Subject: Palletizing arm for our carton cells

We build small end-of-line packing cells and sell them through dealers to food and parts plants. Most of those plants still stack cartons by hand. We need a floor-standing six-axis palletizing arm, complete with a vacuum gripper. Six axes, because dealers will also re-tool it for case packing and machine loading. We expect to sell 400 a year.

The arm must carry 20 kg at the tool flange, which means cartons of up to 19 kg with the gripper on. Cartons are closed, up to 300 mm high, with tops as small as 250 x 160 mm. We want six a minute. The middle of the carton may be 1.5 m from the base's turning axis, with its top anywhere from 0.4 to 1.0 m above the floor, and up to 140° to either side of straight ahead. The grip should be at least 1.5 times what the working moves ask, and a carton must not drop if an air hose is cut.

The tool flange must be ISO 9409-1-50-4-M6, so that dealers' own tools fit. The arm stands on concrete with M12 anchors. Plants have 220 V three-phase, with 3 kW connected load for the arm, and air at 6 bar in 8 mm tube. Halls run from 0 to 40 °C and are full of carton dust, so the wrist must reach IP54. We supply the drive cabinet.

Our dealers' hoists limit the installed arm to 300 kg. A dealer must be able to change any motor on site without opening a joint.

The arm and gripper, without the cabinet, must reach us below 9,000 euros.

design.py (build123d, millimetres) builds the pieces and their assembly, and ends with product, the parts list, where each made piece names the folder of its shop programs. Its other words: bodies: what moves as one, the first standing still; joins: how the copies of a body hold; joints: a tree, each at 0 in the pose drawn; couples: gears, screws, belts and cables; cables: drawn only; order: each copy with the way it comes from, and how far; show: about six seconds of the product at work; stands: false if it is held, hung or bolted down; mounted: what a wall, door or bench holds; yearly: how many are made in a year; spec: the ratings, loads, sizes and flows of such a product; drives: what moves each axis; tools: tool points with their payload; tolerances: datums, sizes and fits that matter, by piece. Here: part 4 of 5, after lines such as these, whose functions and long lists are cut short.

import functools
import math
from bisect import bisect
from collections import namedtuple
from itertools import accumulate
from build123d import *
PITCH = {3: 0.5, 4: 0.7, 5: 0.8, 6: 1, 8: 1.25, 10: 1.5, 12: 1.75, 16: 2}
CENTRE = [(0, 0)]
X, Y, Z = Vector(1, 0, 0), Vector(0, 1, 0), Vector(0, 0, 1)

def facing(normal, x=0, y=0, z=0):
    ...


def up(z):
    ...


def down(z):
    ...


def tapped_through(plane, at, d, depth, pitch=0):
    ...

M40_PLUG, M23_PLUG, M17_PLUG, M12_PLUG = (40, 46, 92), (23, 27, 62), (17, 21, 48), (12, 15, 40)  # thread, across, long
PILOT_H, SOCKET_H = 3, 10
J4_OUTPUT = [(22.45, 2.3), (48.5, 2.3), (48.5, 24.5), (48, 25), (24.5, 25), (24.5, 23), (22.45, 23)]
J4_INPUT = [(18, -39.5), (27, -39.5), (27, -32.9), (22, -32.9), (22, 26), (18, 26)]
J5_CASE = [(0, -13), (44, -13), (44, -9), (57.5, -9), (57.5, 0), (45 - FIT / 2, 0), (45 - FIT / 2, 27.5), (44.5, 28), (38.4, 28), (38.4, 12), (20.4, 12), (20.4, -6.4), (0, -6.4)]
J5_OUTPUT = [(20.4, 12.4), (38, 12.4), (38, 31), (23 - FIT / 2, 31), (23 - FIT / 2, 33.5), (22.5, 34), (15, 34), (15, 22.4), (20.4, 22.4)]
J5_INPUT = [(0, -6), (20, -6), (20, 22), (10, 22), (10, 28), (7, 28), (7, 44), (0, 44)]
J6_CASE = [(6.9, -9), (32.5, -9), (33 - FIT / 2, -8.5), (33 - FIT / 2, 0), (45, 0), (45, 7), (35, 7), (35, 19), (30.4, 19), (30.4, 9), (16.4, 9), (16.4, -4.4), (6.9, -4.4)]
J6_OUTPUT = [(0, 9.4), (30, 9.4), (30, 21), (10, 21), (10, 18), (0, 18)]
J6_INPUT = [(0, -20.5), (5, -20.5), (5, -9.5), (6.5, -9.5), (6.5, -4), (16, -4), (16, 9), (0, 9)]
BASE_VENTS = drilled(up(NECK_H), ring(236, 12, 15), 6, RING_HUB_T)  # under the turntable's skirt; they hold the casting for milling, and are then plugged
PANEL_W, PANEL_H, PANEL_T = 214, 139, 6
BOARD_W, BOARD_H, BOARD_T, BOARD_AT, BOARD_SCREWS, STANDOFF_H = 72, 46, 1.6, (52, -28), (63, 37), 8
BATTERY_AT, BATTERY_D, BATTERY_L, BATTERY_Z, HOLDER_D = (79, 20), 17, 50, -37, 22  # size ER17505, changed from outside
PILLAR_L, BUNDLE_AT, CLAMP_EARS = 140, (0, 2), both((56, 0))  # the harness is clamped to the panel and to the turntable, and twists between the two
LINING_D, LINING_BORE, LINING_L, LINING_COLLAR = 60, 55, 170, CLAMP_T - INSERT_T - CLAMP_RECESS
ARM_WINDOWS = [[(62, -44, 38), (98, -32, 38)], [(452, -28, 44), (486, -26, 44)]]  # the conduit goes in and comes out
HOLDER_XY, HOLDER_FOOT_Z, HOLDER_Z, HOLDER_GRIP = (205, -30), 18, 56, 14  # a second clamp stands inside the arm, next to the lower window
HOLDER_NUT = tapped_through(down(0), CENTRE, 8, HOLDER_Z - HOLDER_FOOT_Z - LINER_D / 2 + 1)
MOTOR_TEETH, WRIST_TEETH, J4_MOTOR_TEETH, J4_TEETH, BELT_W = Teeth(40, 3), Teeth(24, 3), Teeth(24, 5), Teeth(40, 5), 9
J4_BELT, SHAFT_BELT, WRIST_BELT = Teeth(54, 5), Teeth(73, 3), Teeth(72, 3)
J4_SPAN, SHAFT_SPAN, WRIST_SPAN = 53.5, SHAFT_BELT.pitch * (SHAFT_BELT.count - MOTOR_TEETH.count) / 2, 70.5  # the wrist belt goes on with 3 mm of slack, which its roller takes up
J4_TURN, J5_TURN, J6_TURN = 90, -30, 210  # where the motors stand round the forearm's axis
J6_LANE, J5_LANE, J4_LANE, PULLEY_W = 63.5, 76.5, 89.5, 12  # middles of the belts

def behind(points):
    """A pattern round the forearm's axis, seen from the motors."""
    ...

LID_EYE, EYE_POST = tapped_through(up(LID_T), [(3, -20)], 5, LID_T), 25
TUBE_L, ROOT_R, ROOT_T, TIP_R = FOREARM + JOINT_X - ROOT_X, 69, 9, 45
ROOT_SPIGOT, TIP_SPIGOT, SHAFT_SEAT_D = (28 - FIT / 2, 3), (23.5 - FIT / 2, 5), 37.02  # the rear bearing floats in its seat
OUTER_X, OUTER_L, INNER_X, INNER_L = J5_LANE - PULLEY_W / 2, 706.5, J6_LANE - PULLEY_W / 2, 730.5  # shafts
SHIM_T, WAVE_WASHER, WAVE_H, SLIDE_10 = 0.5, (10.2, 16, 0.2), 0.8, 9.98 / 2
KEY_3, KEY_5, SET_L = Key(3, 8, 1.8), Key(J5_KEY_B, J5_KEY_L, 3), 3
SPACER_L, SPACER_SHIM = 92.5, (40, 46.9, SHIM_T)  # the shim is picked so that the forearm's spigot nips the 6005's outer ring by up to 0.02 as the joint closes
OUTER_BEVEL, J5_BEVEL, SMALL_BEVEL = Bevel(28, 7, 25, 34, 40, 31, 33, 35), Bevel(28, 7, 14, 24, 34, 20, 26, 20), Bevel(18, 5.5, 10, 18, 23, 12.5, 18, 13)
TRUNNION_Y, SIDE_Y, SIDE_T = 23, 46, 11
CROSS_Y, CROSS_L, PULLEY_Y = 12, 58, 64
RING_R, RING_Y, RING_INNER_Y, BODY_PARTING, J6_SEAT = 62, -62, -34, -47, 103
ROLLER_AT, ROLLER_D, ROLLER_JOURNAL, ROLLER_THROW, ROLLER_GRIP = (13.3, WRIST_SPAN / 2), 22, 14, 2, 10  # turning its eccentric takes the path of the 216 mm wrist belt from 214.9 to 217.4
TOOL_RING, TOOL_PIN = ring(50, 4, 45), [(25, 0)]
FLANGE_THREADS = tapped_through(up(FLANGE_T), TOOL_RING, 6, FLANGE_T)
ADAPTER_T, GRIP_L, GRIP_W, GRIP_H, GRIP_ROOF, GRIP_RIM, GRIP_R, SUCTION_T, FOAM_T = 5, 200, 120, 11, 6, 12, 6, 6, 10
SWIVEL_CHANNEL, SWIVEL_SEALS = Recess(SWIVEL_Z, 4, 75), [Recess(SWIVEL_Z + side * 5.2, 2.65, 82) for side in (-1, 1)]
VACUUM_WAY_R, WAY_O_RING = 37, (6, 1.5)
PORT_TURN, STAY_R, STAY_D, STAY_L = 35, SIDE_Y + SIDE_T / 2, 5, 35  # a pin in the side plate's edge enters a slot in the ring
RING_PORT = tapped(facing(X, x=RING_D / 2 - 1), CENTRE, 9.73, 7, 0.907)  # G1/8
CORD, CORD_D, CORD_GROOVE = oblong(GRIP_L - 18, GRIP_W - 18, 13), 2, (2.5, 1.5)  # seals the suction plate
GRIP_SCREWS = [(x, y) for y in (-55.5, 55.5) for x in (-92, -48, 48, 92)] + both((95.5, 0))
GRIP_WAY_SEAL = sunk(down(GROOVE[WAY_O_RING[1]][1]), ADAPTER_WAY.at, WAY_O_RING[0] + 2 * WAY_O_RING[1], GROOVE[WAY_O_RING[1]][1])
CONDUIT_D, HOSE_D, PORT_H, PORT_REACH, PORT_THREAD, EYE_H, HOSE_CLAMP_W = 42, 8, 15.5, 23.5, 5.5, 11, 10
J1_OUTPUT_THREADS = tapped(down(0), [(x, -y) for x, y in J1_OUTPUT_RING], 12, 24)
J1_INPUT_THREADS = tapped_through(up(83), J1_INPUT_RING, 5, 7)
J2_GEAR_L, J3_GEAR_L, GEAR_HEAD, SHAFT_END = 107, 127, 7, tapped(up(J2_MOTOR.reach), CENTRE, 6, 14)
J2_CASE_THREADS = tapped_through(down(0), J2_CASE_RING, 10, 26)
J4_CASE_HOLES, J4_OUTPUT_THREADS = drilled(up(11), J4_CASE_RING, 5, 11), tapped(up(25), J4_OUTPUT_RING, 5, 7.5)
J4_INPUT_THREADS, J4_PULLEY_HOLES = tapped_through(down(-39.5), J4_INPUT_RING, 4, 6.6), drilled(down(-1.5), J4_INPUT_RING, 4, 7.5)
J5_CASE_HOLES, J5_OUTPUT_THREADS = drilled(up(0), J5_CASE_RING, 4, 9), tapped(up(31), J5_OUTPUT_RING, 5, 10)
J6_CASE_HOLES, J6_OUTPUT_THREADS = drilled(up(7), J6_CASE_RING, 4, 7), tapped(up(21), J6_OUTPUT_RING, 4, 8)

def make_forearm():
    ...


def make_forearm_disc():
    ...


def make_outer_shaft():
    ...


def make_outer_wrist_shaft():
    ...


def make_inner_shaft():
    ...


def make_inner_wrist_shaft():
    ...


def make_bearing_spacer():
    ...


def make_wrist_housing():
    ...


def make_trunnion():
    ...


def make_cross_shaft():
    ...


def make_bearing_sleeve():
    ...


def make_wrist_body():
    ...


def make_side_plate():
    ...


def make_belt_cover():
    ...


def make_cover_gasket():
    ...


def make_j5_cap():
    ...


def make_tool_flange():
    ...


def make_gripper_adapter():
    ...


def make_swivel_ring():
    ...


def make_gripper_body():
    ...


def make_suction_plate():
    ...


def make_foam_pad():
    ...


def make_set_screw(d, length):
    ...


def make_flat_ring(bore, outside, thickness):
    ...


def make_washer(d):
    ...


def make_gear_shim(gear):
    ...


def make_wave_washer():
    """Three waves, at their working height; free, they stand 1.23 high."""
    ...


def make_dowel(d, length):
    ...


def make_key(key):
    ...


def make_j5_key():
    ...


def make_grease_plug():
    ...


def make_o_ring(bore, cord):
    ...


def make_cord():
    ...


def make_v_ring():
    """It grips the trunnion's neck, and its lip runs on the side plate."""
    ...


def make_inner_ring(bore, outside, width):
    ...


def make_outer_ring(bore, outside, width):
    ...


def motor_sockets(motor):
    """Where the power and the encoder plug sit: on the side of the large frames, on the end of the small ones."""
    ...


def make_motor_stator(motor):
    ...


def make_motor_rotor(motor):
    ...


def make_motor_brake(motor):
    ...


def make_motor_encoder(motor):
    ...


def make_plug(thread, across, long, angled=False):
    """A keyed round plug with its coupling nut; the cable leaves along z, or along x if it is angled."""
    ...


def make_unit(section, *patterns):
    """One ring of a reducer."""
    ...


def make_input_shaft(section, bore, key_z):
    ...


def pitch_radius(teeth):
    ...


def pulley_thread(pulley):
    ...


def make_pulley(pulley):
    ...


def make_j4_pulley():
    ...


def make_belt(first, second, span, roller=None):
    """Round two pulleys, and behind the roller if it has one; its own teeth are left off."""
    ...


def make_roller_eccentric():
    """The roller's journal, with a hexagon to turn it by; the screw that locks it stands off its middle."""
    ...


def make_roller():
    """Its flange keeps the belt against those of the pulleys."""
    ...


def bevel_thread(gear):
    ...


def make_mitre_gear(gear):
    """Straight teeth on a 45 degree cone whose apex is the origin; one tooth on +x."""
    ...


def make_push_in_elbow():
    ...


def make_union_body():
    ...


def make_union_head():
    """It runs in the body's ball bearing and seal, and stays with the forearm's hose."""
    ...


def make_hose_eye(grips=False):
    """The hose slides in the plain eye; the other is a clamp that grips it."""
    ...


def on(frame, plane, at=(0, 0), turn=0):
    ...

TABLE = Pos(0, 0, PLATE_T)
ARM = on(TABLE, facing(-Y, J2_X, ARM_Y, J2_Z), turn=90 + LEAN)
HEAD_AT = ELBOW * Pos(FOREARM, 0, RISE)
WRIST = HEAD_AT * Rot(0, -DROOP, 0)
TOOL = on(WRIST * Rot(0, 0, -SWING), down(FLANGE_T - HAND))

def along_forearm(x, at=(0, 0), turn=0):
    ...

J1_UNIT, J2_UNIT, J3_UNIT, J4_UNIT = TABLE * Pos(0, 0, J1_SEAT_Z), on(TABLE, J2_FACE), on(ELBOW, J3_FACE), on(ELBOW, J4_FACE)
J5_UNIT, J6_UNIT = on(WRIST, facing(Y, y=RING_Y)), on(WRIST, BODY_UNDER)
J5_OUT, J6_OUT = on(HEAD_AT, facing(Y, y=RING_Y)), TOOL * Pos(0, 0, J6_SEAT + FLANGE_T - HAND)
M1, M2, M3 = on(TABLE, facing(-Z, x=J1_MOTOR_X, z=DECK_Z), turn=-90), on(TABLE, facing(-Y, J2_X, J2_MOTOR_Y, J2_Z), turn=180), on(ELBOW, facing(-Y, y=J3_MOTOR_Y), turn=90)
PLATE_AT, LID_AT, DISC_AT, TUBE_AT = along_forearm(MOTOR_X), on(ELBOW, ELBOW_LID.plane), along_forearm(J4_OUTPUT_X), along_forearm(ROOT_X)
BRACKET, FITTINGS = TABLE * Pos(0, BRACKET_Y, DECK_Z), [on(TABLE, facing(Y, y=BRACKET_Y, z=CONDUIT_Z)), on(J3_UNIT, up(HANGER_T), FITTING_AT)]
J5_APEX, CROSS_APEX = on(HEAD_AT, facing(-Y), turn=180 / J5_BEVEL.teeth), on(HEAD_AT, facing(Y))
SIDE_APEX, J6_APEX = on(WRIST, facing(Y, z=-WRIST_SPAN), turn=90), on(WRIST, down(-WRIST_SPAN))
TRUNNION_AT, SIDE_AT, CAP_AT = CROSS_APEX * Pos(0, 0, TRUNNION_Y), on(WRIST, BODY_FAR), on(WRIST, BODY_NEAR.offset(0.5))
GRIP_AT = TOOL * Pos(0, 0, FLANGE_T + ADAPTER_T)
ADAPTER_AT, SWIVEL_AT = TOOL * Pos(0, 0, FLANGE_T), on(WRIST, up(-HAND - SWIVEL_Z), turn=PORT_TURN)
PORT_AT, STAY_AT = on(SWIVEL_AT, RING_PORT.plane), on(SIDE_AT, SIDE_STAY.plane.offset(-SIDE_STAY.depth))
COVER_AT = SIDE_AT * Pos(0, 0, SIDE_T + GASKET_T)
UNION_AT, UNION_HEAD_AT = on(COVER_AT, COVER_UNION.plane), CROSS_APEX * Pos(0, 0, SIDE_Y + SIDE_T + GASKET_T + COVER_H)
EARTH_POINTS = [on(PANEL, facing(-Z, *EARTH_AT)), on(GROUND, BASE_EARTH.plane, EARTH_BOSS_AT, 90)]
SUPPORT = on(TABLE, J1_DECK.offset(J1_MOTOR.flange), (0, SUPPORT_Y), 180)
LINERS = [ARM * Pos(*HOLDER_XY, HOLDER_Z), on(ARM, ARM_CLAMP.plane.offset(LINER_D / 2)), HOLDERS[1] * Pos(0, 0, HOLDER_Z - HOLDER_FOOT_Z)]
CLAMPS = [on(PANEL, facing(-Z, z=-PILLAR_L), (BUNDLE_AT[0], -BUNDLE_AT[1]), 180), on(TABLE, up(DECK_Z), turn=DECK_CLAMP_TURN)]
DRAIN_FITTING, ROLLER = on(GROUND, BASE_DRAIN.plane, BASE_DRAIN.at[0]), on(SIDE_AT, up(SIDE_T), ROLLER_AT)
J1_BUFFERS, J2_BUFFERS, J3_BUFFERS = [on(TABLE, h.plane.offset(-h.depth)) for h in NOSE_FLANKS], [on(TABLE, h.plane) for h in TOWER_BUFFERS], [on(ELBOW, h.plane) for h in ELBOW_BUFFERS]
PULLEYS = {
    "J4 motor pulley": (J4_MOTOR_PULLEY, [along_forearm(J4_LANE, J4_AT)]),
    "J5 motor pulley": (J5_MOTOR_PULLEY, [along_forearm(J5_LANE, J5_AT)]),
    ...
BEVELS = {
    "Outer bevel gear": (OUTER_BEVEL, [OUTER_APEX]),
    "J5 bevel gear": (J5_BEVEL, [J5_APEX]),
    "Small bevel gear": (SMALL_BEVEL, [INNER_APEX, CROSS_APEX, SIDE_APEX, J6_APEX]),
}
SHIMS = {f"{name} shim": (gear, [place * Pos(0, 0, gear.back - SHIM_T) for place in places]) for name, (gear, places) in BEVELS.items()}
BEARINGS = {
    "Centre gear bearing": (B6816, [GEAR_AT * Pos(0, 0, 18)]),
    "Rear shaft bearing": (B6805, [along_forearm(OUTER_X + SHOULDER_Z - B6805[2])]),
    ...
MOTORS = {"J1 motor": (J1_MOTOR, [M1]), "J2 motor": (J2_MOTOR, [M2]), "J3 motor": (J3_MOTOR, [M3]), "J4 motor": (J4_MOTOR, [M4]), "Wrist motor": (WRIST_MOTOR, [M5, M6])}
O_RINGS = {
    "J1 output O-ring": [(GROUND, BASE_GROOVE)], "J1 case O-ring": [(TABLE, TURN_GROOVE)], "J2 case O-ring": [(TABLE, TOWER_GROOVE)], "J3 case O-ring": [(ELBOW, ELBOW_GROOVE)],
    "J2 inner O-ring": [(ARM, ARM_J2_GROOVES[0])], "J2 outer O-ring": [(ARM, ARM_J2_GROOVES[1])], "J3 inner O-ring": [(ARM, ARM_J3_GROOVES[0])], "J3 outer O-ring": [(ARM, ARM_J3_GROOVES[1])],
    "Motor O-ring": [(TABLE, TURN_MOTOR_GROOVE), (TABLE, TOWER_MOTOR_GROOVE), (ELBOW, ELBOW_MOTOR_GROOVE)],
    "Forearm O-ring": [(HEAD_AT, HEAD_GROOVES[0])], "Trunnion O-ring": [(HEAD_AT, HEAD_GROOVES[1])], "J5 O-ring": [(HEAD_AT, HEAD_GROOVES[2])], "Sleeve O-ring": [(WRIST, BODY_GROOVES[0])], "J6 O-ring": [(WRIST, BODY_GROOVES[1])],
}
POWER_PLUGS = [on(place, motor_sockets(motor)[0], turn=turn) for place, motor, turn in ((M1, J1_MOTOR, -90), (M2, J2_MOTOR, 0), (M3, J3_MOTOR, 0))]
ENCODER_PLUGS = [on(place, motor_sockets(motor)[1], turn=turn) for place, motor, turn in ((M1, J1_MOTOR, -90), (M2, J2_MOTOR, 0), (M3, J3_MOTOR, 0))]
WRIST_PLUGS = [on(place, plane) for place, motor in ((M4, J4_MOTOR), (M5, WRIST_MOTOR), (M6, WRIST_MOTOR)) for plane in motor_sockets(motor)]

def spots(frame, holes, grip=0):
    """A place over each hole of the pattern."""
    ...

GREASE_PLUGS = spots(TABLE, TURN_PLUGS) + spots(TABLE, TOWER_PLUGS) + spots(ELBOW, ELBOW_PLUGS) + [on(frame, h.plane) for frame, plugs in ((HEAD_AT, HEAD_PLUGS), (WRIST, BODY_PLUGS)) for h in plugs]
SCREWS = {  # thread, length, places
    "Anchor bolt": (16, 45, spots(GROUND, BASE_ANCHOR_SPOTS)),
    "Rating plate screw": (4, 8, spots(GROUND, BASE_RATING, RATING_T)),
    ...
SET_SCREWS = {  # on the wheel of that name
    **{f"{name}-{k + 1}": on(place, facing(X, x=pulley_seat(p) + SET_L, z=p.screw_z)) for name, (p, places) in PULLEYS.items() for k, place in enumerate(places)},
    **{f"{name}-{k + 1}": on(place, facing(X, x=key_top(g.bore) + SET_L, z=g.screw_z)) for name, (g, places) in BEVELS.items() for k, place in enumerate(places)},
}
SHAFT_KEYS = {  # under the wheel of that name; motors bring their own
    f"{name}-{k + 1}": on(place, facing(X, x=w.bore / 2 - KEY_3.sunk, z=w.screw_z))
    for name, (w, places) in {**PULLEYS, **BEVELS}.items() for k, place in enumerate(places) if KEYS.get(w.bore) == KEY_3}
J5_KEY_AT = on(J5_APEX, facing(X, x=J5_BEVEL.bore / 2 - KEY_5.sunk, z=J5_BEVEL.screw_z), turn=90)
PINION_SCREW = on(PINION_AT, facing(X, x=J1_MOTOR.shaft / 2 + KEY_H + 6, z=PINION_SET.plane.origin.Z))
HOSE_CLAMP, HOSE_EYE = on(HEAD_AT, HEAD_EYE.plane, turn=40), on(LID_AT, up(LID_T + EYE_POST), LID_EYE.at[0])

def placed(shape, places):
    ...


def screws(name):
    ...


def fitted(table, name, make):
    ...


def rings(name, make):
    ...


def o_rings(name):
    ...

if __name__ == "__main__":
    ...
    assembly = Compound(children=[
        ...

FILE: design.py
        J4_UNIT * make_unit(J4_OUTPUT, J4_OUTPUT_THREADS),  # J4 reducer output-1
        J4_UNIT * make_unit(J4_INPUT, J4_INPUT_THREADS),  # J4 reducer input-1
        along_forearm(J4_LANE) * make_j4_pulley(),  # J4 pulley-1
        along_forearm(J4_LANE, turn=J4_TURN - 90) * make_belt(J4_TEETH, J4_MOTOR_TEETH, J4_SPAN),  # J4 belt-1
        *placed(make_belt(MOTOR_TEETH, MOTOR_TEETH, SHAFT_SPAN), [along_forearm(J5_LANE, turn=J5_TURN - 90), along_forearm(J6_LANE, turn=J6_TURN - 90)]),  # Shaft belt
        DISC_AT * make_forearm_disc(),  # Forearm disc-1
        TUBE_AT * make_forearm(),  # Forearm-1
        along_forearm(OUTER_X, turn=90) * make_outer_shaft(),  # Outer shaft-1
        along_forearm(INNER_X, turn=90) * make_inner_shaft(),  # Inner shaft-1
        along_forearm(OUTER_X, turn=90) * make_outer_wrist_shaft(),  # Outer wrist shaft-1
        along_forearm(INNER_X, turn=90) * make_inner_wrist_shaft(),  # Inner wrist shaft-1
        along_forearm(OUTER_X) * make_wave_washer(),  # Wave washer-1
        along_forearm(OUTER_X + WAVE_H) * make_gear_shim(SMALL_BEVEL),  # Wave washer shim-1
        TUBE_AT * Pos(0, 0, TUBE_L + TIP_SPIGOT[1]) * make_flat_ring(*SPACER_SHIM),  # Spacer shim-1
        TUBE_AT * Pos(0, 0, TUBE_L + TIP_SPIGOT[1] + SHIM_T) * make_bearing_spacer(),  # Bearing spacer-1
        HEAD_AT * make_wrist_housing(),  # Wrist housing-1
        TRUNNION_AT * make_trunnion(),  # Trunnion-1
        CROSS_APEX * Pos(0, 0, SIDE_Y - 6) * make_v_ring(),  # V-ring-1
        *placed(make_cross_shaft(), [apex * Pos(0, 0, CROSS_Y) for apex in (CROSS_APEX, SIDE_APEX)]),  # Cross shaft
        J5_UNIT * make_unit(J5_CASE, J5_CASE_HOLES),  # J5 reducer case-1
        J5_OUT * make_unit(J5_OUTPUT, J5_OUTPUT_THREADS),  # J5 reducer output-1
        on(J5_APEX, down(-RING_Y)) * make_input_shaft(J5_INPUT, J5_BEVEL.bore, -RING_Y - J5_BEVEL.screw_z),  # J5 reducer input-1
        WRIST * make_wrist_body(),  # Wrist body-1
        CAP_AT * make_j5_cap(),  # J5 cap-1
        SIDE_APEX * Pos(0, 0, TRUNNION_Y) * make_bearing_sleeve(),  # Bearing sleeve-1
        SIDE_AT * make_side_plate(),  # Side plate-1
        SIDE_AT * Pos(0, 0, PULLEY_Y - SIDE_Y) * make_belt(WRIST_TEETH, WRIST_TEETH, WRIST_SPAN, ROLLER_AT),  # Wrist belt-1
        ROLLER * make_roller_eccentric(),  # Belt roller eccentric-1
        ROLLER * make_roller(),  # Belt roller-1
        SIDE_AT * Pos(0, 0, SIDE_T) * make_cover_gasket(),  # Cover gasket-1
        COVER_AT * make_belt_cover(),  # Belt cover-1
        UNION_AT * make_union_body(),  # Rotary joint body-1
        UNION_HEAD_AT * make_union_head(),  # Rotary joint head-1
        STAY_AT * make_dowel(STAY_D, STAY_L),  # Swivel stay pin-1
        J6_UNIT * make_unit(J6_CASE, J6_CASE_HOLES),  # J6 reducer case-1
        J6_OUT * make_unit(J6_OUTPUT, J6_OUTPUT_THREADS),  # J6 reducer output-1
        J6_UNIT * make_input_shaft(J6_INPUT, SMALL_BEVEL.bore, WRIST_SPAN + SMALL_BEVEL.screw_z - J6_SEAT),  # J6 reducer input-1
        TOOL * make_tool_flange(),  # Tool flange-1
        on(TOOL, up(2), TOOL_PIN[0]) * make_dowel(6, 16),  # Tool dowel-1
        ADAPTER_AT * make_gripper_adapter(),  # Gripper adapter-1
        SWIVEL_AT * make_swivel_ring(),  # Swivel ring-1
        *placed(make_o_ring(SWIVEL_SEALS[0].root, CORD_D), [ADAPTER_AT * Pos(0, 0, seal.z) for seal in SWIVEL_SEALS]),  # Swivel O-ring
        spots(GRIP_AT, GRIP_WAY_SEAL, -GRIP_WAY_SEAL.depth / 2)[0] * make_o_ring(*WAY_O_RING),  # Vacuum way O-ring-1
        GRIP_AT * make_gripper_body(),  # Gripper body-1
        PORT_AT * make_push_in_elbow(),  # Vacuum fitting-1
        GRIP_AT * Pos(0, 0, GRIP_H) * make_suction_plate(),  # Suction plate-1
        GRIP_AT * Pos(0, 0, GRIP_H - CORD_GROOVE[1] / 2) * make_cord(),  # Gripper cord-1
        *placed(make_washer(6), spots(TOOL, FLANGE_THREADS, ADAPTER_T + GRIP_ROOF)),  # Sealing ring
        GRIP_AT * Pos(0, 0, GRIP_H + SUCTION_T) * make_foam_pad(),  # Foam pad-1
        HOSE_EYE * make_hose_eye(),  # Hose eye-1
        HOSE_CLAMP * make_hose_eye(grips=True),  # Hose clamp-1
        *placed(make_grease_plug(), GREASE_PLUGS),  # Grease plug

        *placed(make_plug(*M23_PLUG, angled=True), POWER_PLUGS[::2]),  # Power plug
        POWER_PLUGS[1] * make_plug(*M40_PLUG, angled=True),  # J2 power plug-1
        *placed(make_plug(*M12_PLUG, angled=True), ENCODER_PLUGS),  # Encoder plug
        *placed(make_plug(*M17_PLUG), WRIST_PLUGS[::2]),  # Wrist power plug
        *placed(make_plug(*M12_PLUG), WRIST_PLUGS[1::2]),  # Wrist motor plug
        *placed(make_key(KEY_3), SHAFT_KEYS.values()),  # Key
        J5_KEY_AT * make_j5_key(),  # J5 key-1
        *placed(make_set_screw(4, SET_L), SET_SCREWS.values()),  # Set screw, thread lock
        *fitted(MOTORS, "J1 motor", make_motor_stator),  # J1 motor stator
        *fitted(MOTORS, "J1 motor", make_motor_rotor),  # J1 motor rotor
        *fitted(MOTORS, "J1 motor", make_motor_brake),  # J1 motor brake
        *fitted(MOTORS, "J1 motor", make_motor_encoder),  # J1 motor encoder
        *fitted(MOTORS, "J2 motor", make_motor_stator),  # J2 motor stator
        *fitted(MOTORS, "J2 motor", make_motor_rotor),  # J2 motor rotor
        *fitted(MOTORS, "J2 motor", make_motor_brake),  # J2 motor brake
        *fitted(MOTORS, "J2 motor", make_motor_encoder),  # J2 motor encoder
        *fitted(MOTORS, "J3 motor", make_motor_stator),  # J3 motor stator
        *fitted(MOTORS, "J3 motor", make_motor_rotor),  # J3 motor rotor
        *fitted(MOTORS, "J3 motor", make_motor_brake),  # J3 motor brake
        *fitted(MOTORS, "J3 motor", make_motor_encoder),  # J3 motor encoder
        *fitted(MOTORS, "J4 motor", make_motor_stator),  # J4 motor stator
        *fitted(MOTORS, "J4 motor", make_motor_rotor),  # J4 motor rotor
        *fitted(MOTORS, "J4 motor", make_motor_brake),  # J4 motor brake
        *fitted(MOTORS, "J4 motor", make_motor_encoder),  # J4 motor encoder
        *fitted(MOTORS, "Wrist motor", make_motor_stator),  # Wrist motor stator
        *fitted(MOTORS, "Wrist motor", make_motor_rotor),  # Wrist motor rotor
        *fitted(MOTORS, "Wrist motor", make_motor_brake),  # Wrist motor brake
        *fitted(MOTORS, "Wrist motor", make_motor_encoder),  # Wrist motor encoder
        *fitted(PULLEYS, "J4 motor pulley", make_pulley),  # J4 motor pulley
        *fitted(PULLEYS, "J5 motor pulley", make_pulley),  # J5 motor pulley
        *fitted(PULLEYS, "J6 motor pulley", make_pulley),  # J6 motor pulley
        *fitted(PULLEYS, "Outer shaft pulley", make_pulley),  # Outer shaft pulley
        *fitted(PULLEYS, "Inner shaft pulley", make_pulley),  # Inner shaft pulley
        *fitted(PULLEYS, "Wrist pulley", make_pulley),  # Wrist pulley
        *fitted(BEVELS, "Outer bevel gear", make_mitre_gear),  # Outer bevel gear
        *fitted(BEVELS, "J5 bevel gear", make_mitre_gear),  # J5 bevel gear
        *fitted(BEVELS, "Small bevel gear", make_mitre_gear),  # Small bevel gear
        *fitted(SHIMS, "Outer bevel gear shim", make_gear_shim),  # Outer bevel gear shim
        *fitted(SHIMS, "J5 bevel gear shim", make_gear_shim),  # J5 bevel gear shim
        *fitted(SHIMS, "Small bevel gear shim", make_gear_shim),  # Small bevel gear shim
        *rings("Centre gear bearing", make_inner_ring),  # Centre gear bearing inner ring
        *rings("Centre gear bearing", make_outer_ring),  # Centre gear bearing outer ring
        *rings("Rear shaft bearing", make_inner_ring),  # Rear shaft bearing inner ring
        *rings("Rear shaft bearing", make_outer_ring),  # Rear shaft bearing outer ring
        *rings("Front shaft bearing", make_inner_ring),  # Front shaft bearing inner ring
        *rings("Front shaft bearing", make_outer_ring),  # Front shaft bearing outer ring
        *rings("Inner shaft bearing", make_inner_ring),  # Inner shaft bearing inner ring
        *rings("Inner shaft bearing", make_outer_ring),  # Inner shaft bearing outer ring
        *rings("Cross shaft bearing", make_inner_ring),  # Cross shaft bearing inner ring
        *rings("Cross shaft bearing", make_outer_ring),  # Cross shaft bearing outer ring
        *rings("J5 support bearing", make_inner_ring),  # J5 support bearing inner ring
        *rings("J5 support bearing", make_outer_ring),  # J5 support bearing outer ring
        *o_rings("J1 output O-ring"),  # J1 output O-ring
        *o_rings("J1 case O-ring"),  # J1 case O-ring
        *o_rings("J2 case O-ring"),  # J2 case O-ring
        *o_rings("J3 case O-ring"),  # J3 case O-ring
        *o_rings("J2 inner O-ring"),  # J2 inner O-ring
        *o_rings("J2 outer O-ring"),  # J2 outer O-ring
        *o_rings("J3 inner O-ring"),  # J3 inner O-ring
        *o_rings("J3 outer O-ring"),  # J3 outer O-ring
        *o_rings("Motor O-ring"),  # Motor O-ring
        *o_rings("Forearm O-ring"),  # Forearm O-ring
        *o_rings("Trunnion O-ring"),  # Trunnion O-ring
        *o_rings("J5 O-ring"),  # J5 O-ring
        *o_rings("Sleeve O-ring"),  # Sleeve O-ring
        *o_rings("J6 O-ring"),  # J6 O-ring
        *screws("Anchor bolt"),  # Anchor bolt
        *screws("Rating plate screw"),  # Rating plate screw
        *screws("Panel screw"),  # Panel screw
        *screws("Socket screw"),  # Socket screw
        *screws("Board screw"),  # Board screw
        *screws("Harness clamp screw"),  # Harness clamp screw
        *screws("Earth screw"),  # Earth screw
        *screws("J1 output screw"),  # J1 output screw
        *screws("J1 case screw"),  # J1 case screw
        *screws("Centre gear screw, thread lock"),  # Centre gear screw, thread lock
        *screws("J1 motor screw"),  # J1 motor screw
        *screws("Support screw, thread lock"),  # Support screw, thread lock
        *screws("Support holder screw, thread lock"),  # Support holder screw, thread lock
        *screws("Bracket screw, thread lock"),  # Bracket screw, thread lock
        *screws("J2 case screw"),  # J2 case screw
        *screws("J2 motor screw"),  # J2 motor screw
        *screws("J2 gear screw, thread lock"),  # J2 gear screw, thread lock
        *screws("J3 gear screw, thread lock"),  # J3 gear screw, thread lock
        *screws("J2 output screw, thread lock"),  # J2 output screw, thread lock
        *screws("J3 output screw, thread lock"),  # J3 output screw, thread lock
        *screws("Clamp screw, thread lock"),  # Clamp screw, thread lock
        *screws("Holder screw, thread lock"),  # Holder screw, thread lock
        *screws("J3 case screw"),  # J3 case screw
        *screws("J3 motor screw"),  # J3 motor screw
        *screws("Hanger screw"),  # Hanger screw
        *screws("J4 case screw"),  # J4 case screw
        *screws("J4 output screw"),  # J4 output screw
        *screws("J4 pulley screw, thread lock"),  # J4 pulley screw, thread lock
        *screws("Motor plate screw"),  # Motor plate screw
        *screws("J4 motor screw"),  # J4 motor screw
        *screws("Wrist motor screw"),  # Wrist motor screw
        *screws("Lid screw"),  # Lid screw
        *screws("Ejector screw"),  # Ejector screw
        *screws("Forearm screw"),  # Forearm screw
        *screws("Wrist housing screw"),  # Wrist housing screw
        *screws("J5 output screw"),  # J5 output screw
        *screws("Trunnion screw"),  # Trunnion screw
        *screws("J5 case screw"),  # J5 case screw
        *screws("Side plate screw"),  # Side plate screw
        *screws("Roller screw, thread lock"),  # Roller screw, thread lock
        *screws("Belt cover screw"),  # Belt cover screw
        *screws("Rotary joint screw"),  # Rotary joint screw
        *screws("J6 case screw"),  # J6 case screw
        *screws("Flange screw, thread lock"),  # Flange screw, thread lock
        *screws("Gripper screw"),  # Gripper screw
        *screws("Suction plate screw"),  # Suction plate screw
    ])


# ---------------------------------------------------------------- the product
def point(frame, x=0, y=0, z=0):
    return [round(v, 3) for v in (frame * Pos(x, y, z)).position]


def heading(frame, x=0, y=0, z=1, far=1):
    return [round(far * v, 6) for v in ((frame * Pos(x, y, z)).position - frame.position).normalized()]


def female(*patterns):
    ends = lambda h, at, z: point(h.plane.location, *at, z)
    return [{"male": False, "d": h.d, "pitch": h.pitch, "from": ends(h, at, 0), "to": ends(h, at, -h.depth)} for h in patterns for at in h.at]


def male(d, pitch, length, plane=Plane.XY):
    return [{"male": True, "d": d, "pitch": pitch, "from": point(plane.location), "to": point(plane.location, z=-length)}]


def made(name, material, finish):
    return {name: {"folder": name.lower().replace(" ", "_"), "material": material, "finish": finish}}


def bought(what, material, finish, grams, threads=(), **more):
    return {"bought": what, "material": material, "finish": finish, "grams": grams, **({"threads": list(threads)} if threads else {}), **more}


def reducer(axis, what, **parts):
    return {f"{axis} reducer {part.replace('_', ' ')}": bought(what, "alloy steel", "blackened steel" if part == "case" else "bright steel", grams, female(*threads)) for part, (grams, *threads) in parts.items()}


def plug_pitch(thread):
    return 1.5 if thread > 30 else 1


def plug(what, size, grams):
    return bought(what, "zinc", "black plastic", grams, female(tapped_through(down(0), CENTRE, size[0], SOCKET_H, plug_pitch(size[0]))))


def servo(name, motor):
    what = f"AC servo motor {motor.name} 24 V, 220 V, 3000 rpm (5000 at most), shaft seal, 17-bit multi-turn absolute encoder"
    large = motor.frame > 100
    sockets = [male(d, plug_pitch(d), SOCKET_H, plane.offset(SOCKET_H)) for (d, *_), plane in zip((motor.plug, M12_PLUG), motor_sockets(motor))]
    return {
        f"{name} stator": bought(what, "steel", "black paint", 0.58 * motor.grams),
        f"{name} rotor": bought(what, "steel", "bright steel", 0.22 * motor.grams, female(SHAFT_END) if large else ()),
        f"{name} brake": bought(what, "steel", "black paint", 0.17 * motor.grams, sockets[0] if large else ()),
        f"{name} encoder": bought(what, "aluminium", "black paint", 0.03 * motor.grams, sockets[1] if large else sockets[0] + sockets[1]),
    }


RED, BLACK = "#c4241c paint", "black paint"
PIECES = {
    **made("Mounting plate", "mild steel S235", BLACK), **made("Base", "cast iron", RED), **made("Rating plate", "aluminium 5052-H32", BLACK),
    **made("Connector panel", "mild steel S235", RED), **made("Battery board", "FR4", "green plastic"), **made("Cable tube", "steel C45", "blackened steel"),
    **made("Centre gear", "case-hardening steel 16MnCr5", "bright steel"), **made("J1 pinion", "case-hardening steel 16MnCr5", "bright steel"),
    **made("Turntable", "ductile iron", RED), **made("Harness bracket", "mild steel S235", BLACK), **made("Upper arm", "ductile iron", RED),
    **made("Elbow housing", "aluminium A356", RED), **made("Motor plate", "aluminium 6061-T6", RED), **made("Belt lid", "mild steel S235", BLACK),
    **made("Conduit hanger", "mild steel S235", BLACK), **made("Forearm", "aluminium A356", RED), **made("Outer shaft", "steel C45", "bright steel"),
    **made("Outer wrist shaft", "steel C45", "bright steel"), **made("Inner wrist shaft", "steel C45", "bright steel"),
    **made("Inner shaft", "steel C45", "bright steel"), **made("Bearing spacer", "aluminium 6061-T6", "aluminium"), **made("Wrist housing", "aluminium A356", RED),
    **made("Trunnion", "steel C45", "blackened steel"), **made("Cross shaft", "steel C45", "bright steel"), **made("Bearing sleeve", "steel C45", "bright steel"),
    **made("Wrist body", "aluminium A356", RED), **made("Side plate", "aluminium 6061-T6", RED), **made("Belt cover", "aluminium 6061-T6", RED), **made("Cover gasket", "rubber NBR", "black rubber"),
    **made("J5 cap", "aluminium 6061-T6", RED), **made("Tool flange", "steel C45", "blackened steel"), **made("Gripper adapter", "aluminium 6061-T6", "aluminium"),
    **made("Gripper body", "aluminium 6061-T6", "aluminium"), **made("Suction plate", "aluminium 5052-H32", "aluminium"), **made("Foam pad", "foam", "dark grey foam"),
    **made("J1 stop", "steel C45", "blackened steel"), **made("Forearm disc", "aluminium 6061-T6", RED),
    **made("Cable sleeve", "acetal (POM)", "black plastic"), **made("Swivel ring", "acetal (POM)", "grey plastic"), **made("Conduit support", "mild steel S235", BLACK),
    # J1's bearings take 1200 N m at full reach and 4900 N m for a moment, which covers the 3000 N m of an emergency stop of J2; at work the controller keeps under 2450 N m
    **reducer("J1", "hollow cycloidal reducer, size 100C, 36.75 to 1, 980 N m, main bearings for 2450 N m", case=(9000,), output=(9300, J1_OUTPUT_THREADS), input=(1200, J1_INPUT_THREADS)),
    **reducer("J2", "cycloidal reducer, size 110E, through-bolt type, 121 to 1, 1078 N m, main bearings for 2940 N m", case=(7600, J2_CASE_THREADS), output=(9200,), input_gear=(600,)),
    **reducer("J3", "cycloidal reducer, size 40E, through-bolt type, 121 to 1, 412 N m, main bearings for 1666 N m", case=(3900,), output=(4600,), input_gear=(800,)),
    **reducer("J4", "strain wave reducer, hollow unit 32, 50 to 1, 76 N m, bore 36, crossed roller bearing for 580 N m", case=(2000,), output=(900, J4_OUTPUT_THREADS), input=(300, J4_INPUT_THREADS)),
    **reducer("J5", "strain wave reducer, unit 25 with input shaft, 80 to 1, 63 N m, crossed roller bearing for 258 N m", case=(1200,), output=(450, J5_OUTPUT_THREADS), input=(250,)),
    **reducer("J6", "strain wave reducer, unit 20 with input shaft, 50 to 1, 25 N m, crossed roller bearing for 187 N m", case=(620,), output=(260, J6_OUTPUT_THREADS), input=(100,)),
    **{piece: entry for name, (motor, _) in MOTORS.items() for piece, entry in servo(name, motor).items()},
    **{name: bought(f"timing pulley {p.teeth.pitch}GT, {p.teeth.count} teeth, 9 mm belt, bore {p.bore} with keyway, hub {abs(p.hub)}, {('one flange', 'two flanges')[len(p.flanges) - 1]}", "aluminium 6061", "aluminium",
                    round(pitch_radius(p.teeth) ** 2 / 12.5 + 1.3 * abs(p.hub)), female(pulley_thread(p))) for name, (p, _) in PULLEYS.items()},
    "J4 pulley": bought(f"timing pulley {J4_TEETH.pitch}GT, {J4_TEETH.count} teeth, 9 mm belt, bore 31, spigot 36, one flange", "aluminium 6061", "aluminium", 65),
    **{name: bought(f"timing belt {teeth.pitch}GT, {teeth.pitch} mm pitch, 9 wide, endless, {teeth.count} teeth", "rubber", "black rubber", 5, flexible=True) for name, teeth in (("J4 belt", J4_BELT), ("Shaft belt", SHAFT_BELT), ("Wrist belt", WRIST_BELT))},
    **{name: bought("eccentric tension roller 22 x 10, throw 2, flanged, on a sealed needle bearing", "steel", "bright steel", grams) for name, grams in (("Belt roller eccentric", 17), ("Belt roller", 21))},
    **{name: bought(f"mitre gear module 1.5, {g.teeth} teeth, bore {g.bore} with keyway, hardened and lapped", "case-hardening steel 16MnCr5", "bright steel", 25 if g.teeth < 20 else 95, female(bevel_thread(g))) for name, (g, _) in BEVELS.items()},
    **{f"{name} {k} ring": bought(f"ball bearing {size}-2RS, {' x '.join(map(str, BEARINGS[name][0]))}, sealed on both sides", "bearing steel", "bright steel", share * grams)
       for name, size, grams in (("Rear shaft bearing", 6805, 22), ("Front shaft bearing", 6005, 80), ("Inner shaft bearing", 6800, 5), ("Cross shaft bearing", 6900, 10)) for k, share in (("inner", 0.3), ("outer", 0.7))},
    **{f"J5 support bearing {k} ring": bought("thin section bearing 6806-2RS, 30 x 42 x 7, radial, 2.9 kN, sealed on both sides", "bearing steel", "bright steel", 13) for k in ("inner", "outer")},
    **{f"Centre gear bearing {k} ring": bought("thin section bearing 80 x 100 x 10, radial, 15 kN", "bearing steel", "bright steel", 80) for k in ("inner", "outer")},
    **{name: {"bought": f"ORING {h.d - h.pitch:g}x{h.pitch:g}"} for name, ((_, h), *_) in O_RINGS.items()},
    **{name: {"bought": f"ISO4762 M{d}x{length}", "finish": "blackened steel"} for name, (d, length, _) in SCREWS.items()},
    "Set screw, thread lock": {"bought": f"ISO4026 M4x{SET_L}"}, "Pinion set screw, thread lock": {"bought": "ISO4026 M6x6"},
    "Anchor washer": {"bought": "ISO7089 M16"}, "Support washer": {"bought": "ISO7089 M8"}, "J4 motor washer": {"bought": "ISO7089 M5"}, "Wrist motor washer": {"bought": "ISO7089 M4"}, "Earth washer": bought("toothed lock washer DIN6798 A M6", "spring steel", "zinc steel", 0.4),
    "Base dowel": {"bought": "ISO2338 8x24"}, "Motor plate dowel": {"bought": "ISO2338 5x16"}, "Tool dowel": {"bought": "ISO2338 6x16"},
    **{name: bought("diamond dowel pin 5 m6 x 16, hardened and ground", "steel", "bright steel", 2) for name in ("Motor plate diamond pin", "Diamond pin")},
    "Key": bought("parallel key DIN6885 A 3 x 3 x 8, steel C45", "steel C45", "bright steel", 0.5), "J5 key": bought("parallel key DIN6885 A 5 x 5 x 12, steel C45", "steel C45", "bright steel", 2.14),
    **{name: bought(f"shim ring {g.bore} x {g.shim} x {SHIM_T}, steel, from a set of 0.1 to 0.9", "steel", "bright steel", round(0.003 * (g.shim ** 2 - g.bore ** 2), 1)) for name, (g, _) in SHIMS.items()},
    "Spacer shim": bought("shim ring 40 x 47 x 0.5, steel, from a set of 0.2 to 0.8 in steps of 0.02", "steel", "bright steel", 1.8),
    "Wave washer shim": bought("shim ring 10 x 13 x 0.5, steel", "steel", "bright steel", 0.2),
    "Wave washer": bought("wave spring washer 10 x 16 x 0.2, for 10 mm shaft, 30 N", "spring steel", "bright steel", 0.2, flexible=True),
    "Swivel O-ring": {"bought": f"ORING {SWIVEL_SEALS[0].root}x{CORD_D}"}, "Vacuum way O-ring": {"bought": "ORING {}x{}".format(*WAY_O_RING)}, "Swivel stay pin": {"bought": f"ISO2338 {STAY_D}x{STAY_L}"},
    "Lifting thread plug": bought("screw plug M12, head 18, hexagon socket 6", "PE", "#c4241c plastic", 1.4, male(12, PITCH[12], 10)),
    "V-ring": bought("V-ring seal VA-35, for a shaft of 33 to 36, nbr", "rubber NBR", "black rubber", 3),
    "Hole plug": bought("tapered push-in plug 6.6, head 9", "PE", "#c4241c plastic", 0.3),
    "Cable tube seal": bought("rotary shaft seal 70 x 90 x 10, type A, nbr", "rubber NBR", "black rubber", 35),
    "Grease plug": bought("screw plug DIN908 M10x1, steel, hexagon socket 5, with sealing coat", "steel", "zinc steel", 7, male(10, 1, 8)),
    "J1 buffer": bought("polyurethane buffer 60 x 30, 90 Shore A, stud M10", "TPU", "black rubber", 135, male(10, 1.5, 14)),
    "Stop buffer": bought("polyurethane buffer 40 x 30, 95 Shore A, stud M8", "TPU", "black rubber", 65, male(8, 1.25, 12)),
    "Rear stop buffer": bought("red polyurethane buffer 40 x 30, 95 Shore A, stud M8", "TPU", "#c4241c rubber", 65, male(8, 1.25, 12)),
    "Power socket": bought("heavy-duty connector size 24B, bulkhead housing, 500 V, modular: 4 contacts of 70 A, 6 of 40 A, 20 of 16 A + earth", "aluminium", "grey paint", 380),
    "Signal socket": bought("heavy-duty connector size 10B, bulkhead housing, 42 contacts, 250 V 10 A", "aluminium", "grey paint", 190),
    "Power plug": plug("servo power plug M23, angled, keyed, 6 contacts, 630 V 30 A", M23_PLUG, 110),
    "J2 power plug": plug("servo power plug M40, angled, keyed, 6 contacts, 630 V 70 A", M40_PLUG, 380),
    "Encoder plug": plug("encoder plug M12, angled, keyed, 8 contacts, shielded", M12_PLUG, 30),
    "Wrist power plug": plug("servo power plug M17, straight, keyed, 7 contacts, 630 V 14 A", M17_PLUG, 55),
    "Wrist motor plug": plug("encoder plug M12, straight, keyed, 8 contacts, shielded", M12_PLUG, 25),
    "Encoder battery": bought("lithium cell ER17505, 3.6 V 3.6 Ah, primary", "steel", "green plastic", 26),
    "Battery holder": bought("panel battery holder M22x1 for a cell 17 x 50, with two leads and plug", "PA6", "black plastic", 14, male(HOLDER_D, 1, PANEL_T) + male(HOLDER_D, 1, 8, up(11))),
    "Battery cap": bought("screw cap M22x1 of the holder, with its contact", "PA6", "black plastic", 4, female(tapped_through(down(3), CENTRE, HOLDER_D, 10, 1))),
    "Harness pillar": bought(f"hexagon standoff M6 x {PILLAR_L}, male and female", "steel", "zinc steel", 93, male(6, 1, PANEL_T) + female(tapped_through(up(PILLAR_L), CENTRE, 6, 12))),
    "Harness clamp": bought("split cable clamp 68, strain relief", "PA6", "black plastic", 55),
    "Clamp insert": bought("slit multi-cable insert 69 x 15, a hole to size for each of 14 cables", "rubber EPDM", "black rubber", 50),
    "Eye post": bought("hexagon standoff M5 x 25, male and female", "steel", "zinc steel", 10, male(5, 0.8, PANEL_T) + female(tapped_through(up(EYE_POST), CENTRE, 5, 10))),
    "Board standoff": bought("hexagon standoff M3 x 8, male and female", "brass", "brass", 2, male(3, 0.5, PANEL_T) + female(tapped_through(up(STANDOFF_H), CENTRE, 3, 6))),
    "Earth lug": bought("ring terminal M6, 6 mm2", "copper", "tin", 3),
    "Air inlet": bought("push-in bulkhead union M14x1, 8 mm tube, 10 bar", "brass", "nickel", 30, male(14, 1, 18)),
    "Grease drain": bought("push-in bulkhead union M14x1, 8 mm tube, 10 bar, with blanking plug", "brass", "nickel", 32, male(14, 1, 18)),
    "Drain fitting": bought("push-in fitting M10x1, straight, 8 mm tube, 10 bar, with sealing ring", "brass", "nickel", 18, male(10, 1, 7)),
    "Vacuum fitting": bought("push-in elbow G1/8, 8 mm tube, swivelling, -1 to 10 bar, with a non-return valve that holds the vacuum until a blow-off pulse opens it", "brass", "nickel", 24, male(RING_PORT.d, RING_PORT.pitch, PORT_THREAD)),
    "Gripper cord": bought("O-ring 171 x 2, laid in an oblong groove", "rubber NBR", "black rubber", 2),
    "Sealing ring": bought("sealing ring DIN7603 A 6 x 10 x 1, aluminium", "aluminium", "aluminium", 0.1),
    "Vacuum ejector": bought("compact vacuum ejector, 85 kPa, 140 l/min, with supply and blow-off valves 24 V 2 W, non-return valve, silencer and pressure switch", "PA6", "black plastic", 190),
    "Strain relief insert": bought("slit multi-cable insert 41 x 12, a hole to size for each of 10 cables", "rubber EPDM", "black rubber", 12),
    "Conduit fitting": bought("conduit fitting M40x1.5 for corrugated conduit 42, with cable strain relief", "PA6", "black plastic", 45, male(40, 1.5, 14)),
    "Conduit lock nut": bought("lock nut M40x1.5", "brass", "black plastic", 22, female(tapped_through(down(0), CENTRE, 40, 6, 1.5))),
    "Conduit clamp": bought("saddle clamp 48", "steel", "zinc steel", 75),
    "Conduit holder": bought("split conduit holder 48, with a nut M8 in its foot", "PA6", "black plastic", 30, female(HOLDER_NUT)),
    "Conduit liner": bought("slit ribbed liner 49 x 20 for corrugated conduit 42", "rubber EPDM", "black rubber", 11),
    **{f"{name} window grommet": bought(f"oblong rubber grommet {size}, for a wall of 6.5", "rubber EPDM", "black rubber", 20) for name, size in (("Lower", "114 x 76"), ("Upper", "122 x 88"))},
    **{f"Rotary joint {part}": bought("rotary joint, one passage, flanged, on a ball bearing, push-in for 8 mm tube, -1 to 10 bar", "aluminium", "aluminium", grams) for part, grams in (("body", 35), ("head", 20))},
    "Hose clamp": bought("tube clamp 8, stud M5", "PA6", "black plastic", 4, male(5, 0.8, 8)),
    "Hose eye": bought("eye screw M5, eye 12", "steel", "zinc steel", 7, male(5, 0.8, 8)),
}


def one(*names):
    return [name if name[-1].isdigit() and "-" in name[-3:] else f"{name}-1" for name in names]


def many(name, count=0):
    return [f"{name}-{k + 1}" for k in range(count or len(SCREWS[name][2]))]


def all_screws(*names):
    return [copy for name in names for copy in many(name)]


def housing(name, k=1):
    return [f"{name} {part}-{k}" for part in ("stator", "brake", "encoder")]


def set_screw(wheel):
    return f"Set screw, thread lock-{list(SET_SCREWS).index(one(wheel)[0]) + 1}"


def key(wheel):
    """The wheel's key, if it is a piece of its own."""
    return [f"Key-{k + 1}" for k, name in enumerate(SHAFT_KEYS) if name == one(wheel)[0]] + one("J5 key") * (wheel == "J5 bevel gear")


def shim(wheel):
    """The wheel's shim, if it is a mitre gear."""
    name, _, count = one(wheel)[0].rpartition("-")
    return [f"{name} shim-{count}"] * (name in BEVELS)


def wheels(*names):
    return one(*names) + [copy for name in names for copy in (set_screw(name), *key(name), *shim(name))]


ARM_O_RINGS = [f"{axis} {side} O-ring" for axis in ("J2", "J3") for side in ("inner", "outer")]
BODIES = {
    "base": one("Base"),
    "turntable": one("Turntable", "J1 reducer case", "J1 case O-ring", "Centre gear bearing outer ring", "Cable tube seal", "Stop buffer", "Rear stop buffer", "Harness bracket", "Conduit fitting", "Conduit lock nut", "J2 reducer case", "J2 case O-ring")
    + one("Harness clamp-2", "Clamp insert-2", "Cable sleeve", "Strain relief insert", "Harness clamp screw-3", "Harness clamp screw-4", "Power plug", "J2 power plug") + many("J1 buffer", 2) + many("Lifting thread plug", 2)
    + one("Conduit support", "Conduit holder-2", "Conduit liner-3") + many("Support washer", 2) + all_screws("Support screw, thread lock", "Support holder screw, thread lock")
    + housing("J1 motor") + housing("J2 motor") + many("Motor O-ring", 2) + many("Grease plug", 4) + many("Encoder plug", 2) + all_screws("J1 case screw", "J1 motor screw", "Bracket screw, thread lock", "J2 case screw", "J2 motor screw"),
    "J1 input": one("J1 reducer input", "Centre gear", "Centre gear bearing inner ring") + many("Centre gear screw, thread lock"),
    "J1 rotor": one("J1 motor rotor", "J1 pinion", "Pinion set screw, thread lock"),
    "J2 rotor": one("J2 motor rotor", "J2 reducer input gear", "J2 gear screw, thread lock"),
    "upper arm": one("Upper arm", "J2 reducer output", "J3 reducer output", "Conduit clamp", "Conduit holder", "Lower window grommet", "Upper window grommet", *ARM_O_RINGS) + many("Conduit liner", 2)
    + all_screws("J2 output screw, thread lock", "J3 output screw, thread lock", "Clamp screw, thread lock", "Holder screw, thread lock"),
    "elbow": one("Elbow housing", "J3 reducer case", "J3 case O-ring", "Motor O-ring-3", "Stop buffer-2", "Stop buffer-3", "Grease plug-5", "Grease plug-6", "Power plug-2", "Encoder plug-3", "Conduit hanger", "Conduit fitting-2", "Strain relief insert-2", "Conduit lock nut-2", "Motor plate", "Motor plate dowel", "Motor plate diamond pin", "Belt lid", "Vacuum ejector", "Eye post", "Hose eye", "J4 reducer case", "J4 belt")
    + housing("J3 motor") + housing("J4 motor") + housing("Wrist motor") + housing("Wrist motor", 2) + many("Wrist power plug", 3) + many("Wrist motor plug", 3) + many("Shaft belt", 2) + many("J4 motor washer", 4) + many("Wrist motor washer", 8)
    + all_screws("J3 case screw", "J3 motor screw", "Hanger screw", "J4 case screw", "Motor plate screw", "J4 motor screw", "Wrist motor screw", "Lid screw", "Ejector screw"),
    "J3 rotor": one("J3 motor rotor", "J3 reducer input gear", "J3 gear screw, thread lock"),
    "J4 rotor": one("J4 motor rotor") + wheels("J4 motor pulley"),
    "J5 rotor": one("Wrist motor rotor") + wheels("J5 motor pulley"),
    "J6 rotor": one("Wrist motor rotor-2") + wheels("J6 motor pulley"),
    "J4 input": one("J4 reducer input", "J4 pulley") + many("J4 pulley screw, thread lock"),
    "forearm": one("Forearm", "Forearm disc", "J4 reducer output", "Wrist housing", "Bearing spacer", "Rear shaft bearing outer ring", "Front shaft bearing outer ring", "J5 reducer output", "Trunnion", "Grease plug-7", "Grease plug-8", "J5 support bearing inner ring", "Hose clamp")
    + one("Spacer shim", "Rotary joint head", "V-ring", "Forearm O-ring", "Trunnion O-ring", "J5 O-ring") + many("Diamond pin", 2)
    + many("Cross shaft bearing outer ring", 2) + all_screws("J4 output screw", "Forearm screw", "Wrist housing screw", "J5 output screw", "Trunnion screw"),
    "outer shaft": one("Outer shaft", "Outer wrist shaft", "Rear shaft bearing inner ring", "Front shaft bearing inner ring") + many("Inner shaft bearing outer ring", 3) + wheels("Outer shaft pulley", "Outer bevel gear"),
    "inner shaft": one("Inner shaft", "Inner wrist shaft", "Wave washer", "Wave washer shim") + many("Inner shaft bearing inner ring", 3) + wheels("Inner shaft pulley", "Small bevel gear"),
    "cross shaft": one("Cross shaft") + many("Cross shaft bearing inner ring", 2) + wheels("Wrist pulley", "Small bevel gear-2"),
    "J5 input": one("J5 reducer input") + wheels("J5 bevel gear"),
    "wrist": one("Wrist body", "J5 reducer case", "J5 cap", "Side plate", "Bearing sleeve", "Belt cover", "Cover gasket", "Wrist belt", "J5 support bearing outer ring", "Cross shaft bearing outer ring-3", "Cross shaft bearing outer ring-4", "J6 reducer case")
    + one("Rotary joint body", "Swivel stay pin", "Swivel ring", "Vacuum fitting") + many("Rotary joint screw")
    + one("Sleeve O-ring", "J6 O-ring", "Grease plug-9", "Grease plug-10", "Diamond pin-3", "Belt roller eccentric") + all_screws("J5 case screw", "Side plate screw", "Roller screw, thread lock", "Belt cover screw", "J6 case screw"),
    "belt roller": one("Belt roller"),
    "side shaft": one("Cross shaft-2", "Cross shaft bearing inner ring-3", "Cross shaft bearing inner ring-4") + wheels("Wrist pulley-2", "Small bevel gear-3"),
    "J6 input": one("J6 reducer input") + wheels("Small bevel gear-4"),
    "hand": one("J6 reducer output", "Tool flange", "Tool dowel", "Gripper adapter", "Gripper body", "Vacuum way O-ring", "Gripper cord", "Suction plate", "Foam pad") + many("Swivel O-ring", 2) + many("Sealing ring", 4) + all_screws("Flange screw, thread lock", "Gripper screw", "Suction plate screw"),
}


def hinge(name, carrier, frame, moves=None, way=1, span=None):
    return {"name": name, "type": "hinge", "on": carrier, "moves": moves or name, "at": point(frame), "axis": heading(frame, z=way), **({"range": span} if span else {})}


def geared(follows, drive, ratio, between, **more):
    return {"follows": follows, "drive": drive, "ratio": ratio, "between": one(*between), **more}


def belted(follows, drive, between, belt):
    return {"follows": follows, "drive": drive, "between": one(*between), "belt": one(belt)[0]}


def drive(joint, motor, rated, peak, speed, k=1, **more):
    return {"joint": joint, "by": [f"{motor} stator-{k}", f"{motor} rotor-{k}"], "rated": rated, "peak": peak, "speed": speed, "brake": True, **more}


def held(*fits, datum=None, faces=()):
    """What is held closer than usual. fits: diameters of a round piece, as radius, height, band; faces: a point on each, and how far it may stray from the datum face."""
    features = [{"at": [0, r, z], "size": band} for r, z, band in fits] + [{"at": list(at), "place": band} for *at, band in faces]
    return {"general": "ISO 2768-mK", "features": features, **({"datums": [list(datum)]} if datum else {})}


def put(names, frame=None, way=1, travel=60):
    return {"put": [n if n[0] == "@" else one(n)[0] for n in ([names] if isinstance(names, str) else names)], **({"from": heading(frame, z=way), "travel": travel} if frame else {})}


def group(name, steps, frame, way=1, travel=60):
    return [{"group": name, "steps": steps}, put("@" + name, frame, way, travel)]


def screw_in(name, travel=0):
    _, length, places = SCREWS[name]
    return put(many(name), places[0], travel=travel or length + 5)


def sideways(names, frame, places, lift):
    """Screws under an overhang come in from the side, then go down."""
    return [{"put": [name], "path": [heading(frame, far=lift), heading(frame, x, y, 0, 250)]} for name, (x, y) in zip(names, places)]


def bearing(name, k=1):
    return [f"{name} {part} ring-{k}" for part in ("inner", "outer")]


def unit(axis):
    return [name for part in ("case", "output", "input") if (name := f"{axis} reducer {part}") in PIECES]


def whole(motor, k=1):
    return housing(motor, k) + [f"{motor} rotor-{k}"]


def mount(wheel, frame, way=1):
    """A gear's shim, a key into the shaft, the wheel over it, and its set screw."""
    return [*(put(name, frame, way) for name in shim(wheel)), *(put(name, SHAFT_KEYS.get(one(wheel)[0], J5_KEY_AT), travel=5) for name in key(wheel)), put(wheel, frame, way), put(set_screw(wheel), SET_SCREWS[one(wheel)[0]], travel=25)]


def geared_motor(axis, frame):
    return group(f"{axis} motor", [put(whole(f"{axis} motor")), put(f"{axis} reducer input gear", frame), screw_in(f"{axis} gear screw, thread lock")], frame, -1, 190)


def plugs(k, power):
    return [put(power, POWER_PLUGS[k - 1], travel=15), put(f"Encoder plug-{k}", ENCODER_PLUGS[k - 1], travel=15)]


def each(names, places, travel):
    return [put(name, place, travel=travel) for name, place in zip(names, places)]


def harness_clamp(k, *sleeve):
    place = CLAMPS[k - 1]
    return [put(f"Harness clamp-{k}", place, travel=25), *(put(name, place, travel=LINING_L + 20) for name in sleeve), put(f"Clamp insert-{k}", place, travel=20), put(many("Harness clamp screw")[2 * k - 2:2 * k], place, travel=40)]


def earth_point(k):
    return [put(f"Earth {name}-{k}", EARTH_POINTS[k - 1]) for name in ("washer", "lug", "screw")]


def conduit_end(k):
    return [put(f"Conduit fitting-{k}", FITTINGS[k - 1], travel=20), put(f"Conduit lock nut-{k}", FITTINGS[k - 1], -1, 15), put(f"Strain relief insert-{k}", FITTINGS[k - 1], travel=40)]


def wound(belt):  # each belt is laid on slack; the motor's pulley then enters its loop, or the roller comes in behind it
    return {"put": one(belt), "in_place": "wound"}


def cartridge(name, carrier, k, apex):
    """A cross shaft with its bevel gear and two bearings, in their carrier."""
    return group(name, [put(carrier), put(bearing("Cross shaft bearing", 2 * k - 1), apex, -1), put(bearing("Cross shaft bearing", 2 * k), apex), put(f"Cross shaft-{k}", apex, travel=80), *mount(f"Small bevel gear-{k + 1}", apex, -1)], apex, travel=80)


ORDER = [
    put("Base"), put("J1 stop", TABLE), put(many("Hole plug", len(BASE_VENTS.at)), TABLE, travel=10), put("Drain fitting", DRAIN_FITTING, travel=15), put("Cable tube", TABLE), put("J1 output O-ring", TABLE, travel=170),
    *group("turntable", [
        put("Turntable"), put("J1 case O-ring", TABLE, -1),
        *group("J1 gearing", [put(unit("J1")), *group("centre gear", [put("Centre gear"), put(bearing("Centre gear bearing"), TABLE)], TABLE), screw_in("Centre gear screw, thread lock")], TABLE, -1, 130),
        screw_in("J1 case screw", 70)], TABLE, travel=180),
    screw_in("J1 output screw", 180), put("Cable tube seal", TABLE), *harness_clamp(2, "Cable sleeve"), put("Motor O-ring", TABLE),
    *group("J1 motor", [put(whole("J1 motor")), put("J1 pinion", M1), put("Pinion set screw, thread lock", PINION_SCREW, travel=20)], TABLE, travel=80),
    screw_in("J1 motor screw"), put(many("Grease plug", 2), TABLE, travel=15),
    *group("conduit support", [
        put("Conduit support"), put("Conduit holder-2", TABLE, travel=15), screw_in("Support holder screw, thread lock"), put("Conduit liner-3", on(LINERS[2], facing(X)), travel=25)], on(SUPPORT, facing(Y)), travel=30),
    put(many("Support washer", 2), TABLE, travel=15), screw_in("Support screw, thread lock"),
    put("Harness bracket", TABLE), screw_in("Bracket screw, thread lock"), *conduit_end(1), *plugs(1, "Power plug"),
    *each(many("J1 buffer", 2), J1_BUFFERS, 20), *each(["Stop buffer", "Rear stop buffer"], J2_BUFFERS, 15), put("J2 case O-ring", J2_UNIT),

    *group("upper arm", [
        put("Upper arm"), put(ARM_O_RINGS, ARM, -1, 15), put(unit("J2"), ARM, -1), screw_in("J2 output screw, thread lock", 110),
        {"group": "holder", "steps": [put("Conduit holder"), put("Conduit liner", on(ARM, facing(X)), travel=25)]},
        {"put": ["@holder"], "path": [heading(ARM, far=3), heading(ARM, -1, 0, 0, HOLDER_XY[0] - ARM_WINDOWS[0][1][0]), heading(ARM, far=100)]}, screw_in("Holder screw, thread lock"),
        put(["Lower window grommet", "Upper window grommet"], ARM, travel=20), put("Conduit liner-2", ARM), put("Conduit clamp", ARM), screw_in("Clamp screw, thread lock")], ARM, travel=120),
    screw_in("J2 case screw", 130), put(["Grease plug-3", "Grease plug-4"], M2, -1, 80), put("Motor O-ring-2", M2, -1, 80), *geared_motor("J2", M2), screw_in("J2 motor screw"), *plugs(2, "J2 power plug"),
    *group("elbow", [
        put("Elbow housing"), put("J3 case O-ring", J3_UNIT), put(unit("J3"), J3_UNIT, travel=100), screw_in("J3 case screw"),
        put(unit("J4"), J4_UNIT, travel=90), screw_in("J4 case screw", 45), put("J4 pulley", J4_UNIT, -1), screw_in("J4 pulley screw, thread lock", 50),
        *each(["Stop buffer-2", "Stop buffer-3"], J3_BUFFERS, 15)], ARM, -1, 80),
    screw_in("J3 output screw, thread lock", 170), put("Motor O-ring-3", M3, -1), *geared_motor("J3", M3), screw_in("J3 motor screw"), put(["Grease plug-5", "Grease plug-6"], M3, -1, 15), *plugs(3, "Power plug-2"),
    put("Forearm disc", J4_UNIT), screw_in("J4 output screw"), put("Diamond pin", J4_UNIT, travel=15), put("Forearm", J4_UNIT), screw_in("Forearm screw"), put("Diamond pin-2", J4_UNIT, travel=15),
    *group("wrist housing", [
        put("Wrist housing"), *each(["Grease plug-7", "Grease plug-8"], GREASE_PLUGS[6:], 15), put("Forearm O-ring", J4_UNIT, -1, 15),
        *group("shafts", [
            put("Outer wrist shaft"), put(bearing("Front shaft bearing"), J4_UNIT), *mount("Outer bevel gear", J4_UNIT),
            *group("inner wrist shaft", [put("Inner wrist shaft"), put(bearing("Inner shaft bearing"), J4_UNIT), *mount("Small bevel gear", J4_UNIT)], J4_UNIT, travel=290),
            put(bearing("Inner shaft bearing", 3), J4_UNIT, -1), put("Inner shaft", J4_UNIT, -1), put("Outer shaft", J4_UNIT, -1, 520),
            put(bearing("Inner shaft bearing", 2), J4_UNIT, -1), put(bearing("Rear shaft bearing"), J4_UNIT, -1, 130)], J4_UNIT, -1, 160),
        put("Bearing spacer", J4_UNIT, -1, 720), put("Spacer shim", J4_UNIT, -1, 620)], J4_UNIT, travel=650),
    screw_in("Wrist housing screw"), put("Hose clamp", HOSE_CLAMP, travel=12),
    wound("J4 belt"), *mount("Outer shaft pulley", J4_UNIT, -1), wound("Shaft belt"), put("Wave washer shim", J4_UNIT, -1), put("Wave washer", J4_UNIT, -1), *mount("Inner shaft pulley", J4_UNIT, -1), wound("Shaft belt-2"),
    put(["Motor plate dowel", "Motor plate diamond pin"], J4_UNIT, -1, 20), put("Motor plate", J4_UNIT, -1, 30), screw_in("Motor plate screw"),
    *(step for name, motor, k in (("J4", "J4 motor", 1), ("J5", "Wrist motor", 1), ("J6", "Wrist motor", 2)) for step in group(f"{name} motor", [put(whole(motor, k)), *mount(f"{name} motor pulley", J4_UNIT)], J4_UNIT, -1, 230)),
    put(many("J4 motor washer", 4) + many("Wrist motor washer", 8), J4_UNIT, -1, 180), screw_in("J4 motor screw", 180), screw_in("Wrist motor screw", 180), put(many("Wrist power plug", 3) + many("Wrist motor plug", 3), J4_UNIT, -1, 15),
    put("Conduit hanger", J3_UNIT, travel=20), screw_in("Hanger screw"), *conduit_end(2),
    put("Belt lid", LID_AT), screw_in("Lid screw"), put("Vacuum ejector", LID_AT), screw_in("Ejector screw"), put("Eye post", LID_AT, travel=10), put("Hose eye", LID_AT, travel=12), put("J5 O-ring", CROSS_APEX, -1, 15),
    *group("wrist", [
        put("Wrist body"), *each(["Grease plug-9", "Grease plug-10"], GREASE_PLUGS[8:], 15), put("Diamond pin-3", SIDE_AT, travel=15), put("J6 O-ring", J6_UNIT, travel=15),
        *group("J5 gearing", [put(unit("J5")), *mount("J5 bevel gear", J5_UNIT)], J5_UNIT, -1, 70), put("J5 cap", CAP_AT), screw_in("J5 case screw"),
        *group("J6 gearing", [put(unit("J6")), *mount("Small bevel gear-4", J6_UNIT, -1)], J6_UNIT), screw_in("J6 case screw")], J5_UNIT, -1, 110),
    screw_in("J5 output screw", 80), put("Trunnion O-ring", SIDE_AT), *cartridge("trunnion", "Trunnion", 1, CROSS_APEX), screw_in("Trunnion screw"), put("V-ring", SIDE_AT),
    put("Sleeve O-ring", SIDE_AT), *cartridge("sleeve", "Bearing sleeve", 2, SIDE_APEX), *group("side plate", [put("Side plate"), put("Swivel stay pin", STAY_AT, travel=15)], SIDE_AT),
    put(bearing("J5 support bearing"), SIDE_AT), screw_in("Side plate screw"),
    *mount("Wrist pulley", SIDE_AT), *mount("Wrist pulley-2", SIDE_AT), wound("Wrist belt"), put(["Belt roller eccentric", "Belt roller"], SIDE_AT, travel=20), screw_in("Roller screw, thread lock"),
    *group("belt cover", [put("Belt cover"), put("Cover gasket", SIDE_AT, -1, 15)], SIDE_AT), screw_in("Belt cover screw"), put(["Rotary joint body", "Rotary joint head"], SIDE_AT), screw_in("Rotary joint screw"),
    *group("flange", [put("Tool flange"), put("Tool dowel", TOOL)], TOOL), screw_in("Flange screw, thread lock"),
    *group("swivel", [put("Gripper adapter"), put(many("Swivel O-ring", 2), TOOL, travel=25), put("Swivel ring", TOOL, travel=30), put("Vacuum fitting", PORT_AT, travel=12)], TOOL),
    *group("gripper", [put("Gripper body"), put("Vacuum way O-ring", TOOL, -1, 12)], TOOL),
    put(many("Sealing ring", 4), TOOL, travel=15), screw_in("Gripper screw", 50),
    put("Gripper cord", TOOL), *group("pad", [put("Suction plate"), put("Foam pad", TOOL)], TOOL), *sideways(many("Suction plate screw"), TOOL, behind(GRIP_SCREWS), -24),
